We need a turbomolecular pump for people who build and run coaters, vacuum furnaces and lab chambers. They want about 700 L/s of nitrogen, rated bare at the flange as the trade does it, and 1e-5 Pa or better in a clean, baked chamber. It clamps to an ISO-K160 chamber flange and has a KF40 outlet for the customer's backing pump, which holds the line at 10 Pa. It either stands on the floor under the chamber or hangs from it, always upright. Keep it under 450 mm tall, inside a 300 mm square with the outlet clamp on, and under 30 kg so that two people can lift it.

Our existing controller drives it: three phases at 50 V, up to 600 Hz and 750 W, and it reads two temperature signals. Full speed within 5 minutes, please. Some sites have water (1 L/min at 2 bar, 25 °C, 10 mm tube), others only a fan and a room at up to 32 °C, so both must work. The inlet gets baked at 100 °C. Chambers get vented between batches, so the pump needs its own safe way to let air in. No lubricant may reach the chamber. People also drop things: anything the size of an M3 nut must not get to the moving parts.

It's a middle-priced product, about 400 a year. Customers' own technicians do the routine care, and they won't take the pump off the chamber for it. Bearing changes can come back to us. Processes and suppliers are up to you.

# The design

**How fast it has to turn**

The inlet decides the speed. A 153 mm bore has 184 cm² of area, and nitrogen at room temperature strikes it at about 11.8 L/s per cm², or 2,170 L/s. For 700 L/s the blades must keep nearly a third of what arrives, so they need a speed comparable with the molecules' own 470 m/s. The controller's 600 Hz turns a two-pole motor at up to 36,000 rpm. With 180 mm blade tips that is π × 0.18 × 600 = 339 m/s, and I estimate 800 L/s. At 27,000 rpm, capture falls roughly with blade speed and leaves about 600, which is too little. I take the full 36,000.

The other end is the 10 Pa backing line. The mean free path there is about 0.7 mm, far less than the height of even my shortest rotor blades, 4 mm. Turbine rows work poorly in such gas, so adding more of them at the bottom is the wrong cure. A grooved drum still drags gas when it thickens. So I put seven turbine rows above a drum with twelve helical grooves, all on one rotor. The grooves shrink from 6 mm deep at the top to 2 mm at the outlet. The blades are long and steep at the inlet, 14 mm high, and short and flat at the bottom.

**Keeping lubricant below the gas**

A shaft with a bearing at each end of the rotor would be stiff, but one bearing would sit in the inlet. I make the rotor a bell that hangs over the spindle, so both bearings and the motor see only fore-vacuum.

Magnetic bearings would need electronics that the controller lacks and the price doesn't allow. Grease is hard to renew with the pump in place. Oil isn't. The pump always stands upright, so a sump underneath with 150 ml of mineral oil works. A hollow pickup on the shaft's foot dips into it, and rotation drives the oil up the shaft's bore to cross holes above the upper bearing. A disc on the slinger and a labyrinth in the gland keep it from the rotor. The oil runs back past the motor and through the lower bearing to the cup.

Both bearings are bought 61904 hybrids, 20 × 37 × 9, ordered for 45,000 rpm in oil. Each outer ring sits in one soft O-ring, squeezed from 2.5 to 2.15 mm, for damping. The lower bearing locates the shaft, with 0.15 mm of end play so that its ring can float. A wave spring loads the upper one with 60 N. I estimate that the rotor passes its swaying speeds between 4,000 and 29,000 rpm and that the shaft bends only above 51,000. This rests on a guessed rubber stiffness.

**Rotor and stators**

Separate bladed discs on a shaft would each need a fit and a balance of their own. At 400 a year I mill the rotor from one piece of 7075-T6 on five axes. The drum is the part to watch. As a spinning ring of 130 mm bore and 154 mm groove root, it carries ρω²(3+ν)/4 × (b² + 0.21a²) = 225 MPa at the bore. The lands between the grooves add about a tenth, against a yield of some 420 MPa warm. The notches at groove roots and balance holes, start-stop fatigue and creep are still to be worked out. The drum runs in a smooth sleeve with 0.7 mm of radial gap, of which I expect speed and heat to take 0.3.

The rotor is shrunk 0.05 mm onto the shaft and clamped by a nut. A shim under it, picked at assembly, centres the blades in their axial gaps of 1 to 1.4 mm.

The stators must go in between finished rotor rows, so each is two halves. They are 0.76 mm 5052 sheet, slit by laser, with the vanes folded up in a forming tool. Turned spacers nest on one another and clamp the rims. The casing presses the stack through a rubber ring squeezed from 2.5 to 2 mm, while the casing itself closes metal to metal on the body.

**Getting the heat out both ways**

The motor is a bought frameless induction set, shrunk into the aluminium spindle housing. Its heat flows into the chassis, which has a drilled water loop. Even the full 750 W warms 1 L/min by only 750 / (0.0167 × 4,186) = 11 K.

For dry sites the body above has ten fins, 12 mm deep, with 0.16 m² on their sides. Up to speed I expect about 150 W. With a fan giving 30 W/m²K that is a rise of about 30 K. Chassis and body are 6061, turned and anodised, with threads and seats masked. A casting would save chips, but pores in a vacuum wall and tooling for 400 a year speak against it.

**Shell, ports and care**

The casing is 304, in four turned rings TIG welded from inside, then bored and faced as one. Turning it from a single billet would waste most of the steel. A perforated screen sits in the inlet flange under a spring ring. Its 3.2 mm holes stop an M3 nut, which is 5.5 mm across flats.

The KF40 stub is a separate stainless piece, because the clamp would wear aluminium. A vent port in the body has a 0.8 mm jet, which lets air in above the drag stage at under 20 mbar a second by estimate. The oil port in the chassis's side leads to a dip tube, so a syringe changes the oil with the pump standing and vented. A clear polysulfone cup inside a windowed aluminium guard shows the level. Four 71 mm legs on rubber feet keep the guard 12 mm off the floor.

Body, casing, cup and stub seal on 3 mm FKM O-rings in 2.3 mm recesses, a squeeze of 23%. Connector, fittings, clamp, plugs and screws are bought. Phase current is 750 / (√3 × 50 × 0.72) = 12 A, against the connector's 13 A. The power factor of 0.72 is assumed, so the motor's maker must confirm it, or the connector must be a larger one.

**Order of assembly**

Stator, thermistor and harness go into the housing first. The chassis gets its fittings, legs, shaft, lower bearing, pickup and retainer. The housing comes down over the shaft, followed by the upper bearing, spring, slinger and gland. Then come the body, the connector and the drag sleeve. The warmed rotor drops onto its shim, and everything that turns is balanced in its own bearings with trim screws in two planes. Stator halves and spacers follow from the bottom up, then the casing, screen, stub and sump.

**Against the brief**

- Speed, 700 L/s: about 800 by estimate without the screen; to be tested. With the screen, whose holes leave 66% of the bore open, I expect about 640.
- 1e-5 Pa: to be tested. I estimate a nitrogen compression near 1e9, which would put the backing line's share at 10 / 1e9 = 1e-8 Pa; outgassing will set the limit.
- ISO-K160 and KF40: met, drawn 180 mm across to ISO 1609 and 55 mm to ISO 2861.
- Standing or hanging: met; it has four feet, and hanging loads the flange's 3.5 mm neck with only 0.15 MPa.
- Height under 450 mm: met, 403 with the centring ring, and 448 on the longer legs that care in place needs.
- 300 mm square: met, about 272 from the clamp's wing nut to the connector, without cable or hoses.
- Under 30 kg: 25 kg as drawn, and the longer legs add 0.5 kg; to be checked once the walls are thick enough to hold a burst rotor.
- Controller: met on voltage, frequency and power, with a motor for 50 V, 600 Hz and 750 W. The two temperature signals come from a PTC and a 10 kΩ NTC; I ask the buyer whether the controller reads these types.
- Run-up in 5 minutes: to be tested. A 2.7 kg rotor with a gyration radius of about 58 mm stores 65 kJ, so it needs 217 W on average at the shaft.
- Water cooling: the fittings take 10 mm tube and 10 bar, and the flow can carry the heat by the sum above; the motor's own temperature is to be tested. Fan cooling at 32 °C: to be tested.
- 100 °C bake: to be tested; the inlet has only metal and FKM.
- Venting: port provided, rate to be tested.
- No lubricant in the chamber: to be tested.
- M3 nut: met. Finer splinters pass, and the screen bears no hand.
- Care in place: met for oil changes. Missed for the screen, which lifts out only with the pump off its flange, and for cleaning the cup of a standing pump, which has to be raised to take the guard off. The guard must drop 55 mm to clear the dip tube and has 12, so the legs must grow by 45 mm, which makes the pump 448 mm tall, and the guard's flange must be narrowed to pass between them. For the screen I ask the buyer: may its cleaning wait until the pump comes off for its bearings?
- Middle price: not costed; parts and work must be priced at 400 a year before release.

One hazard stays open: the thin stators yield at roughly 70 mbar across a stage, so a sudden inrush can wreck them. Either I work out a thicker sheet, or the buyer tells me that every chamber will have a slow vent valve.

Weak spots I accept: a bearing change needs rebalancing. Taking the body off means unsoldering the connector. The first rotor must confirm the critical speeds, and I have not worked out whether the casing contains a burst rotor. That last one I can't accept: casing and body must be worked out to hold the rotor's 65 kJ, and the flange clamps its twist, then proved by bursting a rotor in a trial pump. Thicker walls would eat into the 4.5 kg that the longer legs leave in hand.

The model below still has the short legs, the wide guard flange and the unproven walls. I hold its release for the burst proof, the legs and the other sums, tests and answers still owed above; the screen waits only for the buyer's answer.

design.py (build123d, millimetres) builds the pieces and their assembly, and ends with product, the parts list, where each made piece names the folder of its shop programs. Its other words: bodies: what moves as one, the first standing still; joins: how the copies of a body hold; joints: a tree, each at 0 in the pose drawn; after: joints that move first; order: each copy with the way it comes from, and how far; show: about six seconds of the product at work; along: threaded on before the wire is fixed; in_place: wound, tied or threaded where it sits; yearly: how many are made in a year; spec: the ratings, loads, sizes and flows of such a product; harnesses: wires and cables with their ends, holds and runs, cut to length; fills: oil, gas, sand, potting or vacuum in a vessel, not drawn. Part 1 of 2:

FILE: design.py
"""Compound turbomolecular pump, DN160, 800 L/s without its screen: seven turbine stages, a drag stage, oil-fed bearings."""
from collections import namedtuple
from itertools import accumulate
from math import asin, cos, degrees, hypot, radians, sin, tan

from build123d import *


# Threads: pitch, tap drill, clearance hole or spot face, tapped depth
Thread = namedtuple("Thread", "d pitch core clear depth")
M3, M4, M5 = Thread(3, 0.5, 2.5, 3.4, 7), Thread(4, 0.7, 3.3, 4.5, 10), Thread(5, 0.8, 4.2, 5.5, 11)
M6, M8 = Thread(6, 1, 5, 6.6, 14), Thread(8, 1.25, 6.8, 9, 15)
G1_4, M10X1 = Thread(13.16, 1.337, 11.8, 20, 10), Thread(10, 1, 9, 15, 11)
M12_LH = Thread(12, 1, 11, 12.5, 16)  # left-handed, so that the oil's drag tightens the pickup
M12_FINE = Thread(12, 1.25, 10.8, 12.5, 10.8)
RUN_OUT = 2  # pitches of drilled hole under a thread
CLOSE_FIT, FIT, WIDE_FIT = 0.03, 0.05, 0.12  # play: on the spindle, at one face, across a large spigot
TUBE_GRIP, CAGE_GRIP, HUB_GRIP, MOTOR_GRIP = 0.03, 0.03, 0.05, 0.1  # interference that outlasts full speed and heat
CORD, SEAL_W, SEAL_H = 3, 4, 2.3  # static O-rings and their recesses

# Legs and chassis
LEG_D, LEG_H, LEG_PCD, FOOT_D, FOOT_H, FOOT_SUNK, FOOT_TAP = 35, 71, 194, 25, 10, 4, 20
BODY_D, WAIST_D, CHASSIS_H, SPIGOT_H = 236, 226, 35, 4
CHASSIS_PCD, CHASSIS_CBORE_D, CHASSIS_CBORE_H = 194, 11, 7
WATER_Y, WATER_Z, WATER_SEAT = 52, 17, -86
WATER_D, WATER_CROSS, PLUG_SEAT = 8, 58, 98
DRAIN_D, DRAIN_PCD, DRAIN_SLANT, DRAIN_L, FUNNEL_H = 4, 62, 42, 60, 4
OIL_SEAT, OIL_WAY, DIP_X, DIP_Y = -111, 5, -27, 14
DIP_TUBE, DIP_BORE, DIP_L, DIP_D, DIP_CORE, DIP_SUNK = 5, 3, 55, 4, 3.7, 10

# Finned body
BODY_H, FIN_ROOT = 138, 212
FIN_GAPS = [(10 + 10 * k, 6) for k in range(7)] + [(80 + 15 * k, 8.5) for k in range(3)]  # lower edge, width
WAIST_H = 6
BODY_BORE, STACK_BORE, STEP_Z, SPIGOT_D = 170, 190, 77, 196  # the step lies above the stub's blind screw holes
PORT_FLAT, OUTLET_Z, OUTLET_BORE, POCKET_PLAY = 102, 46, 38, 2
STUB_SIDE, STUB_T, STUB_PITCH, STUB_D, STUB_L = 60, 11, 46, 44, 33
KF_D, KF_RIM, KF_RECESS, KF_DEPTH, KF_WEB, KF_SLOPE = 55, 3, 41.2, 2.5, 3.9, tan(radians(15))  # KF40, ISO 2861
CLAMP_D, CLAMP_BORE, CLAMP_W, CLAMP_LINK, CLAMP_BOLT, CLAMP_LUG = 66, 47, 16, -38, 41, 12
SOCKET_ANGLE, SOCKET_Z = 195, 20
SOCKET_SIDE, SOCKET_T, SOCKET_PITCH, SOCKET_HOLE, SOCKET_SEAL_D, SOCKET_SEAL_H = 32, 3, 24, 18, 23.5, 1.5
PIN_PCD, PIN_TAIL, PIN_D, PIN_L, SOLDER_CUP_D, SOLDER_CUP_BORE, SOLDER_CUP_L = 11, 12, 1.6, 30, 2.8, 2.1, 5
VENT_SEAT, VENT_Z, VENT_JET, VENT_HOLE, PLUG_RING_T = 113, 128, 0.8, 3, 1  # the jet lets in under 20 mbar a second

# Casing: four turned rings, TIG welded from inside, then bored and faced as one
CASING_D, CASING_PCD, CASING_FOOT_T, BARREL_H, SHOULDER_H, NECK_D, NECK_H = 196, 216, 14, 98, 8, 160, 17
WELD_SEAT, WELD_STOCK, LAP_D, LAP_H, LEDGE_BORE, LEDGE_DROP = 2, 0.7, 193, 4, 183, 7
ISO_D, ISO_T, ISO_RECESS, CLAW_IN, CLAW_OUT, CLAW_H, RIM_GROOVE = 180, 12, 153, 165, 175, 2, 3  # ISO-K160, ISO 1609
SCREEN_D, SCREEN_T, SCREEN_SUNK, SCREEN_LEDGE, MESH_PITCH, MESH_WEB = 152.6, 0.38, 7, 150, 3.6, 0.4
RING_WIRE, RING_GROOVE, RING_ARC, RING_FREE, EAR_R, EAR_L = 1.5, 1.7, 340, 315, 3, 6  # the screen's ring: arc as fitted and free
LABEL_ARC, LABEL_H, LABEL_T, LABEL_Z = 110, 78, 0.25, 277

# Pumping stages, from the bottom up; a stator's blades are those of one half
Stator = namedtuple("Stator", "blades angle height root neck")
Row = namedtuple("Row", "blades angle tip_angle height root thick")
STATOR_T, TIP_D, TIP_T, GAP = 0.76, 180, 0.7, 1
LOWER, MIDDLE, UPPER = Stator(30, 22, 3.5, 120, 3), Stator(24, 31, 5.5, 88, 4), Stator(22, 50, 8.5, 60, 5)
STAGES = 3 * [(LOWER, Row(32, 26, 17, 4, 120, 0.8))] + [(MIDDLE, Row(30, 40, 21, 6, 88, 0.9)), (MIDDLE, Row(32, 48, 25, 6, 80, 0.9))]
STAGES += [(UPPER, Row(26, 56, 36, 8, 60, 1)), (UPPER, Row(20, 62, 40, 14, 52, 1.2))]
PITCHES = [stator.height + row.height + 2 * GAP for stator, row in STAGES]
INNER_RIM, SPOKE, GUSSET, SPLIT_MARGIN, BEND_R, BEND_K, VANE_TIP, VANE_RELIEF = 3, 1, 10, 2, STATOR_T, 0.38, 89.5, 0.8
SPACER_D, SPACER_BORE, NEST_D, NEST_H, STATOR_D = 189.4, 181.6, 187, 1.2, 186.6
STACK_RING_D, STACK_CORD, STACK_RING_H, STACK_PLAY = 184, 2.5, 2, 0.5  # the spacers are graded, so that the stack is true to 0.1
DRUM_AT, DRUM_ROOT, DRUM_BORE, DRUM_H, DRUM_GAP = 69, 154, 130, 68, 0.7  # speed and heat close the gap to 0.4
DRAG_H, DRAG_STARTS, DRAG_LEAD, DRAG_W, DRAG_R, DRAG_IN, DRAG_OUT = 74, 12, 144, 9.5, 2.5, 6, 2  # grooves: width, corner, depth at inlet and outlet
LEVELS = list(accumulate(PITCHES, initial=DRAG_H))  # stators' undersides, over the drum's lower edge
ROWS = [(row, level + stator.height + GAP) for (stator, row), level in zip(STAGES, LEVELS)]
ROTOR_H = LEVELS[-1] - GAP
NUT_POCKET_D, NUT_POCKET_H, BELL_D, BALANCE_PCD, BALANCE_Z, TRIM = 32, 20, 64, 42, 76, M4._replace(depth=7)

# Spindle; heights over the chassis's underside
BEARING_BORE, BEARING_D, BEARING_W, BEARING_SEAT, BEARING_SHOULDER, BEARING_COLLAR = 20, 37, 9, 37.2, 32, 25  # 61904
LOWER_BEARING, UPPER_BEARING, SPRING_T, SPRING_H, SPRING_FREE = 20, 195, 0.5, 2, 2.9
END_PLAY = 0.15  # over the lower outer ring, so that it floats on its damping ring
DAMPER_CORD, DAMPER_D, DAMPER_W = 2.5, 41.3, 3.15  # one soft ring a bearing: the rotor sways well below its speed, and bends well above it
MOTOR_D, MOTOR_BORE, MOTOR_L, MOTOR_AT, MOTOR_SEAT, WINDING_H = 76, 43, 50, 78, 25, 14
HOUSING_D, HOUSING_NECK, HOUSING_H, HOUSING_FLANGE, HOUSING_T, HOUSING_PCD = 88, 60, 174, 116, 8, 102
HOUSING_ROOF, HOUSING_FLOOR = MOTOR_AT + MOTOR_L + WINDING_H + 11 - CHASSIS_H, UPPER_BEARING - CHASSIS_H - 2
SENSOR_PCD, SENSOR_L, SENSOR_HEX, SENSOR_HEAD = 44, 30, 7, 4
GLAND_T, GLAND_H, GLAND_BOSS, GLAND_PCD, GLAND_THROAT, LABYRINTH_W = 6, 10, 40, 51, 24.8, 1.5
LABYRINTH = [(GLAND_THROAT + 3, z, z + LABYRINTH_W) for z in (4.5, 7.5)]  # diameter, from, to
RETAINER_D, RETAINER_BORE, RETAINER_T, RETAINER_PCD = 55, 33, 4, 47
SLINGER_D, SLINGER_H, SLINGER_DISC, SLINGER_AT, SLINGER_T, SLINGER_HOLE = 24, 16, 30.5, 5, 2, 2
SHAFT_D, SHAFT_FOOT, SHAFT_TOP, HUB_BORE, WASHER_D, WASHER_T, SHIM_T = 24, -14, 273, 19.5, 28, 3, 0.5
KEY_AF, KEY_H, KEY_HOLE, KEY_HOLE_H = 6, 6, 6.2, 8
OIL_BORE, OIL_TOP, JET_Z, JET_D = 6, 209, 206.5, 1.5
TROUGH_PCD, TROUGH_W, TROUGH_H, RETURN_D, RETURN_L, RETURN_SLANT, GROOVE_ANGLE = 32.5, 4.5, 3, 3, 48.5, 26, 60
PICKUP_D, PICKUP_L, PICKUP_BORE, PICKUP_MOUTH, PICKUP_LIP = 30, 45, 5.5, 1.5, 4
PICKUP_FLATS, PICKUP_COLLAR, PICKUP_SLEEVE, PICKUP_STEM = 24, 10, 15, 8

# Wiring: the leads leave the spindle housing a quarter turn before the connector
LEAD_ANGLE, CLIP_ANGLE, EARTH_ANGLE, LUG_TURN = SOCKET_ANGLE - 90, SOCKET_ANGLE - 40, SOCKET_ANGLE - 110, 75
LEAD_Z, LEAD_HOLE, LEAD_SEAT, LEAD_SEAT_D = 18, 12, 40.2, 18  # the spot face thins the wall to the grommet's groove
NOTCH_D, NOTCH_H, SOCKET_CHAMFER = 19.05, 8, 1
LOOP_L = 115  # from clip to connector: it draws out 55 for soldering, and is too short to reach the drum
GROMMET_BORE, GROMMET_D, GROMMET_GROOVE, GROMMET_LIP = 8, 16, 2, 2
CLIP_BORE, CLIP_W, CLIP_T, CLIP_BEND, CLIP_LEGS, CLIP_REACH, LINER_T, LINER_W, LINER_ARC = 6, 9, 0.5, 1.5, 1.1, 10, 1.2, 11.4, 275
CLIP_H = CLIP_BORE / 2 + LINER_T + CLIP_T  # of the bundle's axis
LUG_W, LUG_T, LUG_REACH, LUG_TUBE, LUG_BORE, LUG_BARREL = 8, 1.6, 14, 4.2, 2.6, 7
EYE_PCD, EYE_D, PLAIN_D, PLAIN_T, LOCK_D, LOCK_BORE, LOCK_T = 108.5, 4.3, 9, 0.8, 7.6, 4.1, 0.9  # the M4 eyes of clip and lug, and their washers

# Oil sump
GUARD_D, GUARD_H, WINDOW_W, WINDOW_L, WINDOW_Z, WINDOW_ANGLE = 80, 65, 8, 42, -32, 7.5
GUARD_FLANGE, GUARD_T, GUARD_PCD, CUP_D, CUP_H, CUP_BORE, CUP_LIP, CUP_RIM = 108, 8, 96, 74, 61, 68, 76, 5
CUP_FLOOR, CUP_PLAY = 4.5, 0.6

# Heights over the floor
LEG_Z = FOOT_H - FOOT_SUNK
CHASSIS_Z = LEG_Z + LEG_H
BODY_Z = CHASSIS_Z + CHASSIS_H
ROTOR_Z, CASING_Z, GLAND_Z = BODY_Z + DRUM_AT, BODY_Z + BODY_H, BODY_Z + HOUSING_H
BARREL_Z = CASING_Z + CASING_FOOT_T - WELD_SEAT
SHOULDER_Z = BARREL_Z + BARREL_H
INLET_Z = SHOULDER_Z + SHOULDER_H + NECK_H + ISO_T
NUT_Z = ROTOR_Z + ROTOR_H - NUT_POCKET_H
SLINGER_Z = CHASSIS_Z + UPPER_BEARING + BEARING_W
HUB_Z = SLINGER_Z + SLINGER_H + SHIM_T

UP, DOWN = (Align.CENTER, Align.CENTER, Align.MIN), (Align.CENTER, Align.CENTER, Align.MAX)
FLIP = Rot(180, 0, 0)


def circle(pcd, count, start=0, z=0, under=False):
    """Places on a bolt circle; their z points out of the face."""
    return [Pos(0, 0, z) * place * (FLIP if under else Location()) for place in PolarLocations(pcd / 2, count, start).local_locations]


def square(face, pitch):
    return [face * place for place in GridLocations(pitch, pitch, 2, 2).local_locations]


def side(angle, radius, z):
    """A place whose z points outward and whose y points up."""
    return Rot(0, 0, angle) * Pos(radius, 0, z) * Plane.YZ.location


def hub_d(stator):
    return stator.root - 2 * (INNER_RIM + GAP)


def damper_groove(bearing):
    return DAMPER_D, bearing + (BEARING_W - DAMPER_W) / 2, bearing + (BEARING_W + DAMPER_W) / 2


# Hole patterns, in the coordinates of the piece that is tapped
LEG_HOLES = circle(LEG_PCD, 4, 45, under=True)
CHASSIS_HOLES = circle(CHASSIS_PCD, 6, under=True)
GUARD_HOLES = circle(GUARD_PCD, 4, 30, under=True)
RETAINER_HOLES = circle(RETAINER_PCD, 4, 45, under=True)
HOUSING_HOLES = circle(HOUSING_PCD, 4, 45, CHASSIS_H)
DRAINS = [place * Rot(0, DRAIN_SLANT, 0) * Pos(0, 0, -DRAIN_D) * FLIP for place in circle(DRAIN_PCD, 2, 20)]
OIL_PORT, DIP_HOLE = Pos(OIL_SEAT, DIP_Y, WATER_Z) * Rot(0, -90, 0), Pos(DIP_X, DIP_Y) * FLIP
WATER_PORTS = [Pos(WATER_SEAT, y, WATER_Z) * Rot(0, -90, 0) for y in (-WATER_Y, WATER_Y)]
WATER_PLUG = Pos(WATER_CROSS, PLUG_SEAT, WATER_Z) * Rot(-90, 0, 0)
CASING_HOLES = circle(CASING_PCD, 8, 22.5, BODY_H)
JACK_HOLES = circle(CASING_PCD, 2, 0, CASING_FOOT_T)
GLAND_HOLES = circle(GLAND_PCD, 4, 45, HOUSING_H)
SENSOR_ANGLE = GROOVE_ANGLE + 90
SENSOR_HOLES = circle(SENSOR_PCD, 1, SENSOR_ANGLE, HOUSING_ROOF, under=True)
# Two balancing planes; without the trim screws, which differ from rotor to rotor
BALANCE_HOLES = circle(BALANCE_PCD, 8, 0, ROTOR_H) + [side(45 * k, hub_d(LOWER) / 2, BALANCE_Z) for k in range(8)]
VENT_PORT, STACK_VENT = side(90, VENT_SEAT, VENT_Z), side(90, SPACER_D / 2, DRUM_H + VENT_HOLE / 2)
PINS = circle(PIN_PCD, 7, -90, -PIN_TAIL) + [Pos(0, 0, -PIN_TAIL)]
OUTLET, SOCKET = side(0, PORT_FLAT, OUTLET_Z), side(SOCKET_ANGLE, PORT_FLAT, SOCKET_Z)
LEAD_PORT, MOTOR_LOCK = side(LEAD_ANGLE, LEAD_SEAT, LEAD_Z), side(LEAD_ANGLE, HOUSING_D / 2, MOTOR_AT + MOTOR_L / 2 - CHASSIS_H)
CLIP_HOLE, EARTH_HOLE = (circle(EYE_PCD, 1, angle, HOUSING_T)[0] for angle in (CLIP_ANGLE, EARTH_ANGLE))
LEAD_NOTCH = circle(MOTOR_D - NOTCH_D - 0.5, 1, SENSOR_ANGLE, MOTOR_AT + MOTOR_L - CHASSIS_H, under=True)[0]
SOCKET_MOUTH = side(SOCKET_ANGLE, BODY_BORE / 2 - SOCKET_CHAMFER, SOCKET_Z)
OIL_RETURNS = [place * Rot(0, -RETURN_SLANT, 0) * Pos(0, 0, TROUGH_H + 2) for place in circle(TROUGH_PCD, 2, GROOVE_ANGLE, HOUSING_FLOOR - TROUGH_H)]
WINDOWS = [side(WINDOW_ANGLE + 60 * k, GUARD_D / 2, WINDOW_Z) for k in range(6)]


def section(*corners):
    """Half section through corners (diameter, z); a third number is a chamfer or, if negative, a radius."""
    with BuildSketch(Plane.XZ) as sketch:
        Polygon(*[(d / 2, z) for d, z, *_ in corners], align=None)
        for d, z, size in (corner for corner in corners if len(corner) == 3):
            (chamfer if size > 0 else fillet)(sketch.vertices().sort_by_distance((d / 2, z, 0))[0], abs(size))
    return sketch.sketch


def ring(d0, d1, z0, z1):
    bore, outside = sorted((d0, d1))
    return section((bore, z0), (outside, z0), (outside, z1), (bore, z1))


def drilled(places, d, depth):
    with Locations(*places):
        Cylinder(d / 2, depth, align=DOWN, mode=Mode.SUBTRACT)


def through(places, d):
    with Locations(*[(place.position.X, place.position.Y) for place in places]):
        Hole(d / 2)


def tapped(places, thread):
    drilled(places, thread.d, thread.depth)
    drilled(places, thread.core, thread.depth + RUN_OUT * thread.pitch)


def hex_socket(key, top, depth):
    extrude(Plane.XY.offset(top) * Face(Wire.make_polygon([Vector(key / 2 / cos(radians(30)), 0).rotate(Axis.Z, 60 * k) for k in range(6)])),
            depth, dir=(0, 0, -1), mode=Mode.SUBTRACT)


def make_leg():
    with BuildPart() as leg:
        revolve(section((0, FOOT_SUNK), (FOOT_D + 0.5, FOOT_SUNK), (FOOT_D + 0.5, 0), (LEG_D, 0, 3.5), (LEG_D, LEG_H, 0.5), (0, LEG_H)))
        tapped([Pos(0, 0, LEG_H)], M8)
        tapped([Pos(0, 0, FOOT_SUNK) * FLIP], M6._replace(depth=FOOT_TAP))
    return leg.part


def chassis_blank():
    """Its floor is a funnel, which leads all the oil that comes down the housing through the lower bearing."""
    top, seat = CHASSIS_H + SPIGOT_H, LOWER_BEARING + BEARING_W + END_PLAY
    with BuildPart() as blank:
        revolve(section((BEARING_SEAT, 0, 0.5), (BODY_D, 0, 0.5), (BODY_D, CHASSIS_H, (BODY_D - WAIST_D) / 2),
                        (BODY_BORE - WIDE_FIT, CHASSIS_H), (BODY_BORE - WIDE_FIT, top, 0.5), (BODY_BORE - 4, top), (HOUSING_FLANGE, top - 1, 0.5),
                        (HOUSING_FLANGE, CHASSIS_H), (MOTOR_D + 1, CHASSIS_H), (BEARING_SHOULDER, CHASSIS_H - FUNNEL_H),
                        (BEARING_SHOULDER, seat), (BEARING_SEAT, seat)))
        revolve(ring(BEARING_D, *damper_groove(LOWER_BEARING)), mode=Mode.SUBTRACT)
    return blank.part


def make_chassis():
    with BuildPart() as chassis:
        add(chassis_blank())
        through(CHASSIS_HOLES, M6.clear)
        drilled(CHASSIS_HOLES, CHASSIS_CBORE_D, CHASSIS_CBORE_H)
        drilled(DRAINS, DRAIN_D, DRAIN_L)  # from the floor outside the housing back to the cup
        for holes, thread in (LEG_HOLES, M8), (HOUSING_HOLES, M6), (GUARD_HOLES, M5), (RETAINER_HOLES, M3):
            tapped(holes, thread)
        # Water loop: two long ways, joined by a plugged cross way
        for ports, thread, length in (WATER_PORTS, G1_4, WATER_CROSS - WATER_SEAT), ([WATER_PLUG], M10X1, PLUG_SEAT + WATER_Y):
            drilled([port * FLIP for port in ports], thread.clear, BODY_D / 4)
            tapped(ports, thread)
            drilled(ports, WATER_D, length + WATER_D)
        # Oil port: a syringe fills and empties the cup through the dip tube while the pump stands
        drilled([OIL_PORT * FLIP], M10X1.clear, BODY_D / 4)
        tapped([OIL_PORT], M10X1)
        drilled([OIL_PORT], OIL_WAY, DIP_X - OIL_SEAT + OIL_WAY / 2)
        drilled([DIP_HOLE], DIP_D - TUBE_GRIP, DIP_SUNK)
        drilled([DIP_HOLE], DIP_CORE, WATER_Z)
    return chassis.part


def body_blank():
    seal, top = BODY_BORE + 2 * SEAL_W, BODY_H + SPIGOT_H
    with BuildPart() as blank:
        revolve(section((BODY_BORE, SEAL_H), (seal, SEAL_H), (seal, 0), (WAIST_D, 0), (WAIST_D, WAIST_H), (BODY_D, WAIST_H),
                        (BODY_D, BODY_H, 0.5), (SPIGOT_D - WIDE_FIT, BODY_H), (SPIGOT_D - WIDE_FIT, top, 0.5), (STACK_BORE, top, 0.5),
                        (STACK_BORE, STEP_Z), (BODY_BORE, STEP_Z)))
        for z, width in FIN_GAPS:
            revolve(ring(BODY_D, FIN_ROOT, z, z + width), mode=Mode.SUBTRACT)
    return blank.part


def make_body():
    with BuildPart() as body:
        add(body_blank())
        tapped(CASING_HOLES, M8)
        tapped(CHASSIS_HOLES, M6)
        for port, flange, pitch, thread in (OUTLET, STUB_SIDE, STUB_PITCH, M5), (SOCKET, SOCKET_SIDE, SOCKET_PITCH, M3):
            size = flange + 2 * POCKET_PLAY
            with BuildSketch(Plane(port)):
                RectangleRounded(size, size, (size - pitch) / 2)
            extrude(amount=BODY_D / 2 - PORT_FLAT + 1, mode=Mode.SUBTRACT)
            tapped(square(port, pitch), thread)
        drilled([OUTLET], OUTLET_BORE, PORT_FLAT / 2)
        drilled([OUTLET], STUB_D + 2 * SEAL_W, SEAL_H)
        drilled([SOCKET], SOCKET_HOLE, PORT_FLAT / 2)
        drilled([SOCKET], SOCKET_SEAL_D, SOCKET_SEAL_H)
        with Locations(SOCKET_MOUTH):  # the wires are drawn over this edge
            Cone(SOCKET_HOLE / 2 + 2 * SOCKET_CHAMFER, SOCKET_HOLE / 2, 2 * SOCKET_CHAMFER, align=UP, mode=Mode.SUBTRACT)
        drilled([VENT_PORT * FLIP], M10X1.clear, BODY_D / 4)
        tapped([VENT_PORT], M10X1)
        drilled([VENT_PORT], VENT_JET, VENT_SEAT / 2)
    return body.part


def make_casing_foot(stock=0):
    seal, spigot, bore = (d - 2 * stock for d in (SPIGOT_D + 2 * SEAL_W, SPIGOT_D, STACK_BORE))
    top, seat, step = CASING_FOOT_T, CASING_FOOT_T - WELD_SEAT, SPIGOT_H + 0.5 - stock
    with BuildPart() as foot:
        revolve(section((seal, -stock), (BODY_D, -stock, 0.5 + stock), (BODY_D, top, 1), (CASING_D + WIDE_FIT, top), (CASING_D + WIDE_FIT, seat),
                        (bore, seat), (bore, step, 1 + 2 * stock), (spigot, step), (spigot, SEAL_H - stock), (seal, SEAL_H - stock)))
        through(CASING_HOLES, M8.clear)
        through(JACK_HOLES, M6.d)
    return foot.part


def make_casing_barrel(stock=0):
    """Its ledge presses the stator stack, and takes the shoulder's seam above the blades."""
    bore, ledge, lap = STACK_BORE - 2 * stock, BARREL_H - LEDGE_DROP - stock, BARREL_H - LAP_H
    with BuildPart() as barrel:
        revolve(section((bore, 0), (CASING_D, 0, 0.5), (CASING_D, BARREL_H, 0.5), (LAP_D, BARREL_H), (LAP_D, lap),
                        (LEDGE_BORE, lap), (LEDGE_BORE, ledge), (bore, ledge)))
    return barrel.part


def make_casing_shoulder():
    seat, lap, neck = SHOULDER_H - WELD_SEAT, LAP_D - WIDE_FIT, NECK_D + WIDE_FIT
    with BuildPart() as shoulder:
        revolve(section((LEDGE_BORE, -LAP_H), (lap, -LAP_H, 0.5), (lap, 0), (NECK_D + 2, SHOULDER_H), (neck, SHOULDER_H),
                        (neck, seat), (ISO_RECESS, seat), (ISO_RECESS, seat - 2), (LEDGE_BORE, -1)))
    return shoulder.part


def make_inlet_flange():
    foot, wire, ledge = -ISO_T - NECK_H - WELD_SEAT, SCREEN_T - SCREEN_SUNK, -SCREEN_SUNK
    with BuildPart() as flange:
        revolve(section((ISO_RECESS, foot), (NECK_D, foot, 0.5), (NECK_D, -ISO_T, -1), (ISO_D, -ISO_T, -1.5), (ISO_D, 0, -1.5),
                        (ISO_RECESS, 0), (ISO_RECESS, ledge), (SCREEN_LEDGE, ledge), (SCREEN_LEDGE, ledge - 1.5), (ISO_RECESS, ledge - 3)))
        revolve(ring(CLAW_OUT, CLAW_IN, -ISO_T, CLAW_H - ISO_T), mode=Mode.SUBTRACT)
        revolve(ring(ISO_RECESS + RING_WIRE, SCREEN_LEDGE, wire, wire + RING_GROOVE), mode=Mode.SUBTRACT)
        with Locations((0, 0, -ISO_T / 2)):
            Torus(ISO_D / 2, RIM_GROOVE / 2, mode=Mode.SUBTRACT)  # for a collar flange's retaining ring
    return flange.part


def mesh_holes():
    rows = range(-25, 26)
    grid = [((i + j % 2 / 2) * MESH_PITCH, j * MESH_PITCH * sin(radians(60))) for j in rows for i in rows]
    return [spot for spot in grid if hypot(*spot) < (SCREEN_LEDGE - MESH_PITCH) / 2]


def make_screen():
    cell = Wire.make_circle((MESH_PITCH - MESH_WEB) / 2)
    with BuildPart() as screen:
        extrude(Face(Wire.make_circle(SCREEN_D / 2), [Pos(spot) * cell for spot in mesh_holes()]), SCREEN_T, dir=(0, 0, 1), clean=False)
    return screen.part


def make_screen_ring():
    """Pliers draw its ears together to lift it out."""
    with BuildPart() as wire:
        with BuildLine():
            hoop = CenterArc((0, 0), ISO_RECESS / 2, 0, RING_ARC)
            for end, way in (0, -1), (1, 1):
                bend = JernArc(hoop @ end, way * (hoop % end), EAR_R, way * 90)
                Line(bend @ 1, bend @ 1 + EAR_L * (bend % 1))
        with BuildSketch(Plane(bend @ 1, z_dir=bend % 1).offset(EAR_L)):
            Circle(RING_WIRE / 2)
        sweep()
    return wire.part


def make_label():
    with BuildPart() as label:
        revolve(ring(CASING_D + 2 * LABEL_T, CASING_D, 0, LABEL_H), revolution_arc=LABEL_ARC)
    return label.part


def drum_d(z):
    """The drum tapers, so that its grooves grow shallower toward the outlet."""
    return DRUM_ROOT + 2 * (DRAG_OUT + (DRAG_IN - DRAG_OUT) * z / DRUM_H)


def rotor_blank():
    floor = ROTOR_H - NUT_POCKET_H
    bell, discs, under = HUB_Z - ROTOR_Z, [], DRUM_H
    for (stator, _), (row, z) in zip(STAGES, ROWS):
        discs += [(hub_d(stator), under), (hub_d(stator), z), (TIP_D, z), (TIP_D, under := z + row.height)]
    with BuildPart() as blank:
        revolve(section((DRUM_BORE, 0, 0.5), (drum_d(0), 0), (drum_d(DRUM_H), DRUM_H), *discs, (NUT_POCKET_D, ROTOR_H, 1), (NUT_POCKET_D, floor, -1.5),
                        (HUB_BORE, floor), (HUB_BORE, bell), (BELL_D, bell, -1.5), (BELL_D, bell - 30),
                        (HOUSING_D, DRUM_H - 10, -3), (DRUM_BORE, DRUM_H - 10, -6)))
    return blank.part


def rotor_blade(row):
    """Twisted and tapered from root to tip; leading edge high, for a rotor that turns anticlockwise seen from above."""
    with BuildPart() as blade:
        for x, angle, thick in (row.root / 2 - 1, row.angle, row.thick), (TIP_D / 2 + 1, row.tip_angle, TIP_T):
            lean, half = row.height / tan(radians(angle)) / 2, thick / sin(radians(angle)) / 2
            with BuildSketch(Plane.YZ.offset(x)):
                Polygon((-lean - half, 0), (half - lean, 0), (lean + half, row.height), (lean - half, row.height), align=None)
        loft(ruled=True)
        Cylinder(TIP_D / 2, 3 * row.height, mode=Mode.INTERSECT)
    return blade.part


def make_rotor():
    blades = [rotor_blade(row) for row, _ in ROWS]
    flute = section((DRUM_ROOT, -DRAG_W / 2, -DRAG_R), (TIP_D, -DRAG_W / 2), (TIP_D, DRAG_W / 2), (DRUM_ROOT, DRAG_W / 2, -DRAG_R))
    with BuildPart() as groove:  # right-handed
        loft([Location((0, 0, z), 360 * z / DRAG_LEAD) * flute for z in range(-5, DRUM_H + 6, 3)])
    with BuildPart() as rotor:
        add(rotor_blank())
        for row, z in ROWS:
            revolve(ring(TIP_D, row.root, z, z + row.height), mode=Mode.SUBTRACT)
        tapped(BALANCE_HOLES, TRIM)
        with PolarLocations(0, DRAG_STARTS):
            add(groove.part, mode=Mode.SUBTRACT)
        add([place * blade for (row, z), blade in zip(ROWS, blades) for place in circle(0, row.blades, 0, z)], clean=False)
    return rotor.part


def vane_angles(row):
    return [SPLIT_MARGIN + k * (180 - 2 * SPLIT_MARGIN) / row.blades for k in range(1, row.blades + 1)]


def vane_outline(row, relief=0):
    """A vane in the flat, from one end of its fold round to the other; with the reliefs at its ends, its window."""
    slope, root, knee = tan(radians(180 - 2 * SPLIT_MARGIN) / row.blades), row.root / 2, VANE_TIP - GUSSET
    return [(root - relief, 0), (root - relief, SPOKE - root * slope), (knee, SPOKE - knee * slope),
            (VANE_TIP + relief, row.neck - VANE_TIP * slope), (VANE_TIP + relief, 0)]


def fold_allowance(row):
    return radians(row.angle) * (BEND_R + BEND_K * STATOR_T)


def stator_half(row):
    """A half disc of sheet whose vanes are slit and folded up between two rims; their spokes widen into the outer one."""
    fold, allowance = Axis((0, 0, STATOR_T + BEND_R), (-1, 0, 0)), fold_allowance(row)
    with BuildSketch() as flat:
        with Locations((0, allowance)):
            Polygon(*vane_outline(row), align=None)
        split(bisect_by=Plane.XZ)
    with BuildPart() as vane:
        revolve(ring(2 * VANE_TIP, row.root, 0, STATOR_T), fold, row.angle)
        extrude(flat.sketch.rotate(fold, row.angle), STATOR_T)
    with BuildPart() as half:
        revolve(ring(STATOR_D, row.root - 2 * INNER_RIM, 0, STATOR_T), revolution_arc=180)
        places = [Rot(0, 0, angle) for angle in vane_angles(row)]
        with BuildSketch(), Locations(*places):
            Polygon(*vane_outline(row, VANE_RELIEF), align=None)
        extrude(amount=STATOR_T, mode=Mode.SUBTRACT)
        with Locations(*places):
            add(vane.part)
    return half.part


def make_lower_stator():
    return stator_half(LOWER)


def make_middle_stator():
    return stator_half(MIDDLE)


def make_upper_stator():
    return stator_half(UPPER)


def spacer(pitch, spigot=NEST_D - 2 * FIT, lip=NEST_H):
    """Bears on a stator's rim at z = 0; its skirt surrounds the rim and centres on the ring below."""
    top, skirt = pitch - STATOR_T, -STATOR_T - NEST_H + 0.2
    with BuildPart() as part:
        revolve(section((SPACER_BORE, 0), (NEST_D, 0), (NEST_D, skirt, 0.2), (SPACER_D, skirt), (SPACER_D, top - lip, 0.3),
                        (spigot, top - lip), (spigot, top), (SPACER_BORE, top)))
    return part.part


def make_lower_spacer():
    return spacer(PITCHES[0])


def make_middle_spacer():
    return spacer(PITCHES[3])


def make_upper_spacer():
    return spacer(PITCHES[5])


def make_top_spacer():
    return spacer(SHOULDER_Z - LEDGE_DROP - STACK_PLAY - ROTOR_Z - LEVELS[6], STACK_RING_D - 0.2, STACK_RING_H - STACK_PLAY)


def make_drag_stator():
    """Its cross hole joins the drag stage's inlet to the gap behind the spacers, and so to the vent port."""
    step, outside, spigot = DRAG_H - NEST_H, STACK_BORE - 2 * FIT, NEST_D - 2 * FIT
    skirt, seat, relief = BODY_BORE - 0.5, STEP_Z - DRUM_AT, VENT_Z - DRUM_AT - 4
    with BuildPart() as sleeve:
        revolve(section((skirt, 0, 1), (skirt, seat), (outside, seat, 1), (outside, relief), (SPACER_D, relief + 1), (SPACER_D, step, 0.3),
                        (spigot, step), (spigot, DRAG_H), *[(drum_d(z) + 2 * DRUM_GAP, z) for z in (DRAG_H, 0)]))
        drilled([STACK_VENT], VENT_HOLE, SPACER_D / 4)
    return sleeve.part


def housing_blank():
    low, floor, flange, throat = MOTOR_AT - CHASSIS_H, HOUSING_FLOOR, HOUSING_FLANGE - 2 * FIT, SHAFT_D + 1
    high, roof = low + MOTOR_L, HOUSING_ROOF
    with BuildPart() as blank:
        revolve(section((MOTOR_D + 1, 0), (flange, 0, 0.8), (flange, HOUSING_T, 0.5), (HOUSING_D, HOUSING_T),
                        (HOUSING_D, roof), (HOUSING_NECK, roof + 24), (HOUSING_NECK, HOUSING_H, 0.5), (BEARING_SEAT, HOUSING_H, 0.5),
                        (BEARING_SEAT, floor), (throat, floor), (throat, roof), (MOTOR_D - 3, roof), (MOTOR_D - 3, high),
                        (MOTOR_D - MOTOR_GRIP, high), (MOTOR_D - MOTOR_GRIP, low), (MOTOR_D + 1, low - 2)))
        revolve(ring(BEARING_D, *damper_groove(UPPER_BEARING - CHASSIS_H)), mode=Mode.SUBTRACT)
    return blank.part


def make_spindle_housing():
    with BuildPart() as housing:
        add(housing_blank())
        through(HOUSING_HOLES, M6.clear)
        tapped(GLAND_HOLES + SENSOR_HOLES, M4)
        drilled(SENSOR_HOLES, M4.core, SENSOR_L + 1)  # the thermistor reaches up towards the upper bearing's seat
        drilled([LEAD_PORT * FLIP], LEAD_SEAT_D, HOUSING_D / 4)
        drilled([LEAD_PORT], LEAD_HOLE, HOUSING_D / 4)
        drilled([LEAD_NOTCH], NOTCH_D, NOTCH_H)  # the thermistor's pair passes the shoulder on which the stator seats
        through([CLIP_HOLE, EARTH_HOLE], M4.d)
        drilled([MOTOR_LOCK], M5.d, HOUSING_D / 4)
        # A trough catches the upper bearing's oil; two returns lead it past the motor's air gap
        revolve(ring(TROUGH_PCD + TROUGH_W, TROUGH_PCD - TROUGH_W, HOUSING_FLOOR - TROUGH_H, HOUSING_FLOOR), mode=Mode.SUBTRACT)
        drilled(OIL_RETURNS, RETURN_D, RETURN_L)
    return housing.part


def make_gland():
    """Presses the wave spring, turns the slinger's oil down into the bearing, and closes round the slinger with a labyrinth."""
    nose, roof, spigot = SLINGER_Z + SPRING_H - GLAND_Z, SLINGER_Z + SLINGER_AT + SLINGER_T + GAP - GLAND_Z, BEARING_SEAT - FIT
    with BuildPart() as gland:
        revolve(section((BEARING_SHOULDER, nose), (spigot, nose, 0.3), (spigot, 0), (HOUSING_NECK, 0, 0.5), (HOUSING_NECK, GLAND_T, 0.5),
                        (GLAND_BOSS, GLAND_T), (GLAND_BOSS, GLAND_H, 0.5), (GLAND_THROAT, GLAND_H), (GLAND_THROAT, roof), (BEARING_SHOULDER, roof)))
        for groove in LABYRINTH:
            revolve(ring(SLINGER_D, *groove), mode=Mode.SUBTRACT)
        through(GLAND_HOLES, M4.clear)
    return gland.part


def make_oil_slinger():
    """Carries the rotor on the upper bearing's inner ring; the oil leaves under its disc, which throws it clear of the gland's throat."""
    bore, gallery, top = ROTOR_SEAT + CLOSE_FIT, BEARING_BORE + 1, SLINGER_AT + SLINGER_T
    with BuildPart() as slinger:
        revolve(section((gallery, 0), (BEARING_COLLAR, 0), (BEARING_COLLAR, SLINGER_AT), (SLINGER_DISC, SLINGER_AT), (SLINGER_DISC, top),
                        (SLINGER_D, top), (SLINGER_D, SLINGER_H), (bore, SLINGER_H), (bore, SLINGER_AT - 1), (gallery, SLINGER_AT - 1)))
        drilled([side(90, SLINGER_D, CHASSIS_Z + JET_Z - SLINGER_Z)], SLINGER_HOLE, 2 * SLINGER_D)
    return slinger.part


def make_rotor_washer():
    spigot = HUB_BORE - CLOSE_FIT  # centres it in the rotor
    with BuildPart() as washer:
        revolve(section((M12_FINE.clear, -2), (spigot, -2, 0.3), (spigot, 0), (WASHER_D, 0), (WASHER_D, WASHER_T, 0.3), (M12_FINE.clear, WASHER_T)))
    return washer.part


def make_retainer():
    sleeve = BEARING_SEAT - FIT
    with BuildPart() as retainer:
        revolve(section((RETAINER_BORE, -RETAINER_T), (RETAINER_D, -RETAINER_T, 0.3), (RETAINER_D, 0), (sleeve, 0),
                        (sleeve, LOWER_BEARING, 0.3), (RETAINER_BORE, LOWER_BEARING)))
        through(RETAINER_HOLES, M3.clear)
    return retainer.part


# Ground seats of the shaft as (diameter, z) pairs: the pickup's pilot and a k5 journal; the cage's seat; a journal and the rotor's seat
PILOT, JOURNAL, ROTOR_SEAT, RELIEF = HUB_BORE - CLOSE_FIT, BEARING_BORE + 0.01, HUB_BORE + HUB_GRIP, 1.5
LOWER_SHOULDER, SEAT_END = LOWER_BEARING + BEARING_W, NUT_Z - CHASSIS_Z - 3
LOWER_SEATS = [(PILOT, 0.5), (PILOT, LOWER_BEARING), (JOURNAL, LOWER_BEARING + 1), (JOURNAL, LOWER_SHOULDER - RELIEF)]
CAGE_SEAT = [(MOTOR_SEAT + CAGE_GRIP, MOTOR_AT), (MOTOR_SEAT + CAGE_GRIP, MOTOR_AT + MOTOR_L - RELIEF)]
UPPER_SEATS = [(JOURNAL, UPPER_BEARING + RELIEF), (JOURNAL, UPPER_BEARING + BEARING_W), (ROTOR_SEAT, UPPER_BEARING + BEARING_W + 1), (ROTOR_SEAT, SEAT_END)]
SHAFT_RELIEFS = [(M12_LH.d - 1.6, -2, 0.5), (BEARING_BORE - 0.5, LOWER_SHOULDER - RELIEF, LOWER_SHOULDER),  # diameter, from, to
                 (MOTOR_SEAT - 0.5, MOTOR_AT + MOTOR_L - RELIEF, MOTOR_AT + MOTOR_L),
                 (BEARING_BORE - 0.5, UPPER_BEARING, UPPER_BEARING + RELIEF), (M12_FINE.d - 2, SEAT_END, SEAT_END + 3)]


def shaft_blank(stock=0):
    collar = MOTOR_AT + MOTOR_L
    lower, cage, upper = ([(d + 2 * stock, z) for d, z in seat] for seat in (LOWER_SEATS, CAGE_SEAT, UPPER_SEATS))
    with BuildPart() as blank:
        revolve(section((0, SHAFT_FOOT), (M12_LH.d, SHAFT_FOOT, 0.8), (M12_LH.d, lower[0][1]), (*lower[0], 0.4 + stock), *lower[1:3],
                        (lower[2][0], LOWER_SHOULDER), (SHAFT_D, LOWER_SHOULDER), (SHAFT_D, MOTOR_AT - 2), (cage[0][0], MOTOR_AT + 4 * stock),
                        (cage[0][0], collar), (SHAFT_D + 4, collar), (SHAFT_D + 4, collar + 6), (SHAFT_D, collar + 8), (SHAFT_D, UPPER_BEARING),
                        (upper[0][0], UPPER_BEARING), *upper[1:3], (*upper[3], 0.6 + stock),
                        (M12_FINE.d, SEAT_END), (M12_FINE.d, SHAFT_TOP, 1), (0, SHAFT_TOP)))
        for d, z0, z1 in SHAFT_RELIEFS:
            revolve(ring(BEARING_D, d, z0, z1), mode=Mode.SUBTRACT)
    return blank.part


def make_shaft():
    with BuildPart() as shaft:
        add(shaft_blank())
        drilled([Pos(0, 0, SHAFT_FOOT) * FLIP], OIL_BORE, OIL_TOP - SHAFT_FOOT)
        drilled([side(90, SHAFT_D, JET_Z)], JET_D, 2 * SHAFT_D)
        drilled([Pos(0, 0, SHAFT_TOP)], KEY_HOLE, KEY_HOLE_H)
        hex_socket(KEY_AF, SHAFT_TOP, KEY_H)  # a key holds the shaft while the pickup and the nut are tightened
    return shaft.part


def make_oil_pickup():
    """The lower bearing's nut, centred on the shaft's pilot, and a centrifugal oil pump: the mouth meters the oil, the wider bore lifts it."""
    top = LOWER_BEARING
    with BuildPart() as pickup:
        revolve(section((0, -PICKUP_L), (PICKUP_STEM, -PICKUP_L, 2), (PICKUP_STEM, -24), (PICKUP_SLEEVE, -19), (PICKUP_SLEEVE, -PICKUP_COLLAR),
                        (PICKUP_D, -PICKUP_COLLAR), (PICKUP_D, top - 5), (BEARING_COLLAR, top), (HUB_BORE, top, 0.3), (HUB_BORE, 0), (0, 0)))
        tapped([Location()], M12_LH)
        drilled([Location()], PICKUP_BORE, PICKUP_L - PICKUP_LIP)
        Hole(PICKUP_MOUTH / 2)
        with Locations((0, 0, -PICKUP_COLLAR)), PolarLocations(PICKUP_FLATS / 2 + 2, 2, 90):
            Box(4, PICKUP_D, PICKUP_COLLAR - 2, align=UP, mode=Mode.SUBTRACT)
    return pickup.part


def make_dip_tube():
    with BuildPart() as tube:
        revolve(section((DIP_BORE, 1 - DIP_SUNK), (DIP_D, 1 - DIP_SUNK, 0.2), (DIP_D, 0), (DIP_TUBE, 0), (DIP_TUBE, DIP_L), (DIP_BORE, DIP_L)))
    return tube.part


def make_oil_cup():
    rim, floor = CUP_LIP + 2 * SEAL_W, CUP_FLOOR - CUP_H
    with BuildPart() as cup:
        revolve(section((0, -CUP_H), (CUP_D, -CUP_H, -2), (CUP_D, -CUP_RIM), (rim, -CUP_RIM, 0.3), (rim, -SEAL_H), (CUP_LIP, -SEAL_H),
                        (CUP_LIP, 0), (CUP_BORE, 0), (CUP_BORE, floor, -3), (0, floor)))
    return cup.part


def make_sump_guard():
    seat, bore, floor = CUP_LIP + 2 * SEAL_W + CUP_PLAY, CUP_D + CUP_PLAY, -CUP_H - CUP_PLAY
    with BuildPart() as guard:
        revolve(section((0, -GUARD_H), (GUARD_D, -GUARD_H, -2), (GUARD_D, -GUARD_T, -1), (GUARD_FLANGE, -GUARD_T, 0.5), (GUARD_FLANGE, 0, 0.5),
                        (seat, 0), (seat, -CUP_RIM), (bore, -CUP_RIM, 0.5), (bore, floor), (0, floor)))
        through(GUARD_HOLES, M5.clear)
        with BuildSketch(*[Plane(window) for window in WINDOWS]):
            SlotOverall(WINDOW_L, WINDOW_W, rotation=90)
        extrude(amount=-GUARD_D / 8, mode=Mode.SUBTRACT)
    return guard.part


def kf_back(d):
    """Thickness of a KF40 flange at diameter d."""
    return KF_RIM + KF_SLOPE * (KF_D - d) / 2


def stub_blank():
    plate, lip = STUB_SIDE + 20, 0.2 - SEAL_H
    with BuildPart() as blank:
        revolve(section((OUTLET_BORE, lip), (STUB_D, lip), (STUB_D, 0), (plate, 0), (plate, STUB_T), (STUB_D, STUB_T),
                        (STUB_D, STUB_L - kf_back(STUB_D)), (KF_D, STUB_L - KF_RIM), (KF_D, STUB_L), (KF_RECESS, STUB_L),
                        (KF_RECESS, STUB_L - KF_DEPTH), (OUTLET_BORE, STUB_L - KF_DEPTH)))
    return blank.part


def make_foreline_stub():
    with BuildPart() as stub:
        add(stub_blank())
        with BuildSketch():
            RectangleRounded(STUB_SIDE, STUB_SIDE, (STUB_SIDE - STUB_PITCH) / 2)
        extrude(amount=2 * STUB_L, both=True, mode=Mode.INTERSECT)
        through(square(Location(), STUB_PITCH), M5.clear)
    return stub.part


# Bought parts
def make_screw(thread, length):
    head, key = {3: (5.5, 2.5), 4: (7, 3), 5: (8.5, 4), 6: (10, 5), 8: (13, 6)}[thread.d]  # ISO 4762
    with BuildPart() as screw:
        revolve(section((0, -length), (thread.d, -length, 0.4), (thread.d, 0), (head, 0), (head, thread.d, thread.d / 10), (0, thread.d)))
        hex_socket(key, thread.d, 0.55 * thread.d)
    return screw.part


def make_grub(d, length):
    with BuildPart() as grub:
        Cylinder(d / 2, length, align=DOWN)
        hex_socket(d / 2, 0, 0.4 * d)
    return grub.part


def make_port_plug():
    with BuildPart() as plug:  # DIN 908
        revolve(section((0, -8), (M10X1.d, -8, 0.7), (M10X1.d, 0), (14, 0), (14, 3, 0.5), (0, 3)))
        hex_socket(5, 3, 5)
    return plug.part


def make_nut():
    with BuildPart() as nut:
        with BuildSketch():
            RegularPolygon(9, 6, major_radius=False)
            Circle(M12_FINE.d / 2, mode=Mode.SUBTRACT)
        extrude(amount=M12_FINE.depth)
    return nut.part


def make_round(sketch):
    with BuildPart() as part:
        revolve(sketch)
    return part.part


def make_o_ring(bore, cord=CORD):
    return Torus((bore + cord) / 2, cord / 2)


def make_bearing_inner():
    with BuildPart() as inner:
        revolve(section((BEARING_BORE, 0, 0.3), (25.6, 0), (25.6, BEARING_W), (BEARING_BORE, BEARING_W, 0.3)))
        with Locations(*circle(28.5, 11, 18, BEARING_W / 2)):
            Sphere(2.38)
    return inner.part


def make_bearing_outer():
    with BuildPart() as outer:
        revolve(section((31.4, 0), (BEARING_D, 0, 0.3), (BEARING_D, BEARING_W, 0.3), (31.4, BEARING_W)))
        with Locations((0, 0, BEARING_W / 2)):
            Torus(14.25, 2.42, mode=Mode.SUBTRACT)
    return outer.part


def make_wave_spring():
    wave = (SPRING_H - SPRING_T) / 2
    rims = [Edge.make_spline([Vector(r, 0, wave + wave * cos(radians(3 * a))).rotate(Axis.Z, a) for a in range(0, 360, 10)], periodic=True) for r in (15.5, 18.3)]
    with BuildPart() as spring:
        extrude(Face.make_surface_from_curves(*rims), amount=SPRING_T, dir=(0, 0, 1))
    return spring.part


def make_motor_stator():
    with BuildPart() as stator:
        revolve(section((MOTOR_BORE, 0), (MOTOR_D, 0, 0.5), (MOTOR_D, MOTOR_L, 0.5), (MOTOR_BORE, MOTOR_L)))
        revolve(ring(MOTOR_D - 9, MOTOR_BORE + 4, -WINDING_H, MOTOR_L + WINDING_H))
        through(circle(MOTOR_D, 4, GROOVE_ANGLE), 7)  # oil runs down two of these grooves
    return stator.part


def make_motor_cage():
    with BuildPart() as cage:
        revolve(ring(MOTOR_BORE - 0.8, MOTOR_SEAT, 0, MOTOR_L))
        revolve(ring(MOTOR_BORE - 2, MOTOR_SEAT + 6, -6, MOTOR_L + 6))
    return cage.part


def make_thermistor():
    with BuildPart() as probe:
        Cylinder(M4.d / 2, 6, align=DOWN)
        Cylinder(1.6, SENSOR_L, align=DOWN)
        with BuildSketch():
            RegularPolygon(SENSOR_HEX / 2, 6, major_radius=False)
        extrude(amount=SENSOR_HEAD)
    return probe.part


def make_connector():
    """Solder cups on the vacuum side; the earth pin in the middle is longer, and mates first."""
    with BuildPart() as connector:
        with BuildSketch():
            RectangleRounded(SOCKET_SIDE, SOCKET_SIDE, (SOCKET_SIDE - SOCKET_PITCH) / 2)
        extrude(amount=SOCKET_T)
        revolve(section((0, -6), (SOCKET_HOLE - 0.2, -6), (SOCKET_HOLE - 0.2, 0), (24, 0), (24, 20, 1.5), (19, 20), (19, 8), (0, 8)))
        through(square(Location(), SOCKET_PITCH), M3.clear)
        with Locations(*PINS):
            Cylinder(PIN_D / 2, PIN_L, align=UP)
            Cylinder(SOLDER_CUP_D / 2, SOLDER_CUP_L, align=UP)
        with Locations(PINS[-1]):
            Cylinder(PIN_D / 2, PIN_L + 1, align=UP)
        drilled([pin * FLIP for pin in PINS], SOLDER_CUP_BORE, SOLDER_CUP_L - 1)
    return connector.part

def make_grommet():
    back, rim = -GROMMET_GROOVE - GROMMET_LIP, -0.8
    return make_round(section((GROMMET_BORE, back, rim), (GROMMET_D, back, rim), (GROMMET_D, -GROMMET_GROOVE, rim), (LEAD_HOLE, -GROMMET_GROOVE),
                              (LEAD_HOLE, 0), (GROMMET_D, 0, rim), (GROMMET_D, GROMMET_LIP, rim), (GROMMET_BORE, GROMMET_LIP, rim)))


def make_clip_band():
    """A P-clip, closed: its screw stands at the origin, and the bundle runs along y."""
    loop, bend, upper = CLIP_H - CLIP_T / 2, CLIP_BEND + CLIP_T / 2, CLIP_LEGS - CLIP_T / 2
    fall = degrees(asin((CLIP_H - upper - bend) / (loop + bend)))
    with BuildPart() as band:
        with BuildLine(Plane.XZ):
            Line((-CLIP_W / 2, CLIP_T / 2), (CLIP_REACH, CLIP_T / 2))
            CenterArc((CLIP_REACH, CLIP_H), loop, -90, 270 + fall)
            knee = CenterArc((CLIP_REACH - (loop + bend) * cos(radians(fall)), upper + bend), bend, fall, -90 - fall)
            Line(knee @ 1, (-CLIP_W / 2, upper))
        with BuildSketch(Plane.YZ.offset(-CLIP_W / 2)), Locations((0, CLIP_T / 2)):
            Rectangle(CLIP_W, CLIP_T)
        sweep()
        Hole(EYE_D / 2)
        fillet(band.edges().filter_by(Axis.Z).group_by(Axis.X)[0], 0.4 * CLIP_W)
    return band.part


def make_clip_liner():
    with BuildPart() as liner:
        with BuildSketch(Plane.YZ.offset(CLIP_REACH)):  # a channel that grips the band's edges
            with Locations((0, LINER_T / 2)):
                Rectangle(LINER_W, LINER_T + 2 * CLIP_T)
            Rectangle(CLIP_W, CLIP_T, align=(Align.CENTER, Align.MIN), mode=Mode.SUBTRACT)
            Rectangle(CLIP_W - 4, 2 * CLIP_T, mode=Mode.SUBTRACT)
        revolve(axis=Axis((CLIP_REACH, 0, CLIP_H), (0, -1, 0)), revolution_arc=LINER_ARC)
    return liner.part


def make_earth_lug():
    """Crimped; it lies on the housing's bare flange, under a screw of its own."""
    with BuildPart() as lug:
        Cylinder(LUG_W / 2, LUG_T, align=UP)
        Box(LUG_REACH - LUG_BARREL, LUG_TUBE, LUG_T, align=(Align.MIN, Align.CENTER, Align.MIN))
        Hole(EYE_D / 2)
        with BuildSketch(Plane.YZ.offset(LUG_REACH)), Locations((0, LUG_TUBE / 2)):
            Circle(LUG_TUBE / 2)
            Circle(LUG_BORE / 2, mode=Mode.SUBTRACT)
        extrude(amount=-LUG_BARREL)
    return lug.part


def make_water_fitting():
    with BuildPart() as fitting:
        revolve(section((0, -7), (G1_4.d, -7, 0.8), (G1_4.d, 0), (16.8, 0), (16.8, 21, 0.6), (12, 21), (12, 16), (13, 16), (13, 14),
                        (10, 14), (10, 3), (0, 3)))
        with BuildSketch():
            RegularPolygon(3.5, 6, major_radius=False)
        extrude(amount=7, both=True, mode=Mode.SUBTRACT)
    return fitting.part


def make_clamp_half():
    """Half of the hinged KF40 clamp, forked at both ends."""
    root = KF_D + 4
    with BuildPart() as half:
        with BuildSketch() as outline:
            Circle(CLAMP_D / 2)
            with Locations(((CLAMP_LINK + CLAMP_BOLT) / 2 + 1, 0)):
                RectangleRounded(CLAMP_BOLT - CLAMP_LINK + 12, 2 * CLAMP_LUG, 4)
            split(bisect_by=Plane.ZX.offset(0.75))
        extrude(amount=CLAMP_W / 2, both=True)
        flanks = [(d, KF_WEB / 2 + kf_back(d)) for d in (root, CLAMP_BORE)]
        revolve(section(*[(d, -z) for d, z in flanks[::-1]], *flanks), mode=Mode.SUBTRACT)
        Hole(CLAMP_BORE / 2)
        with Locations((CLAMP_LINK - 5, 0), (CLAMP_BOLT + 5, 0)):
            Box(19, 3 * CLAMP_LUG, 6, mode=Mode.SUBTRACT)
        with Locations(*[(x, 7, z) for x in (CLAMP_LINK, CLAMP_BOLT) for z in (-CLAMP_W / 2, CLAMP_W / 2)]):
            Cylinder(1.5, 2, mode=Mode.SUBTRACT)
    return half.part


def make_clamp_link():
    with BuildPart() as link:
        with BuildSketch():
            SlotOverall(2 * CLAMP_LUG + 2, 9, rotation=90)
        extrude(amount=3, both=True)
    return link.part


def make_clamp_bolt():
    """The swing bolt with its wing nut, which bears on z = 0."""
    with BuildPart() as bolt:
        revolve(section((0, -2 * CLAMP_LUG), (6, -2 * CLAMP_LUG), (6, 0), (13, 0), (10, 10), (6, 10), (6, 19, 0.5), (0, 19)))
        with BuildSketch(Plane.XZ):
            Polygon((4, 1), (10, 4), (14.5, 22), (6, 22), (4, 10), align=None)
            mirror(about=Plane.YZ)
        extrude(amount=1.25, both=True)
    return bolt.part


ON_CHASSIS, ON_BODY = Pos(0, 0, CHASSIS_Z), Pos(0, 0, BODY_Z)
AT_OUTLET, AT_SOCKET = ON_BODY * OUTLET, ON_BODY * SOCKET
AT_CLAMP = AT_OUTLET * Pos(0, 0, STUB_L + KF_WEB / 2)
AT_GROMMET, AT_CLIP, AT_LUG = ON_BODY * LEAD_PORT, ON_BODY * CLIP_HOLE, ON_BODY * EARTH_HOLE * Rot(0, 0, LUG_TURN)
ON_CLIP, ON_LUG = AT_CLIP * Pos(0, 0, CLIP_LEGS), AT_LUG * Pos(0, 0, LUG_T)
BEARINGS_Z = CHASSIS_Z + LOWER_BEARING, CHASSIS_Z + UPPER_BEARING

if __name__ == "__main__":
    def copies(part, base, places, lift=0):
        return [base * place * Pos(0, 0, lift) * part for place in places]

    def halves(part, levels):
        return [Pos(0, 0, ROTOR_Z + z) * Rot(0, 0, turn) * Pos(0, FIT, 0) * part for z in levels for turn in (0, 180)]

    def spacers(part, levels):
        return [Pos(0, 0, ROTOR_Z + z + STATOR_T) * part for z in levels]

    foot = make_round(section((0, -FOOT_H), (21, -FOOT_H, -1.5), (FOOT_D, 0), (FOOT_D - 2, 0), (FOOT_D - 2, -2), (0, -2)))
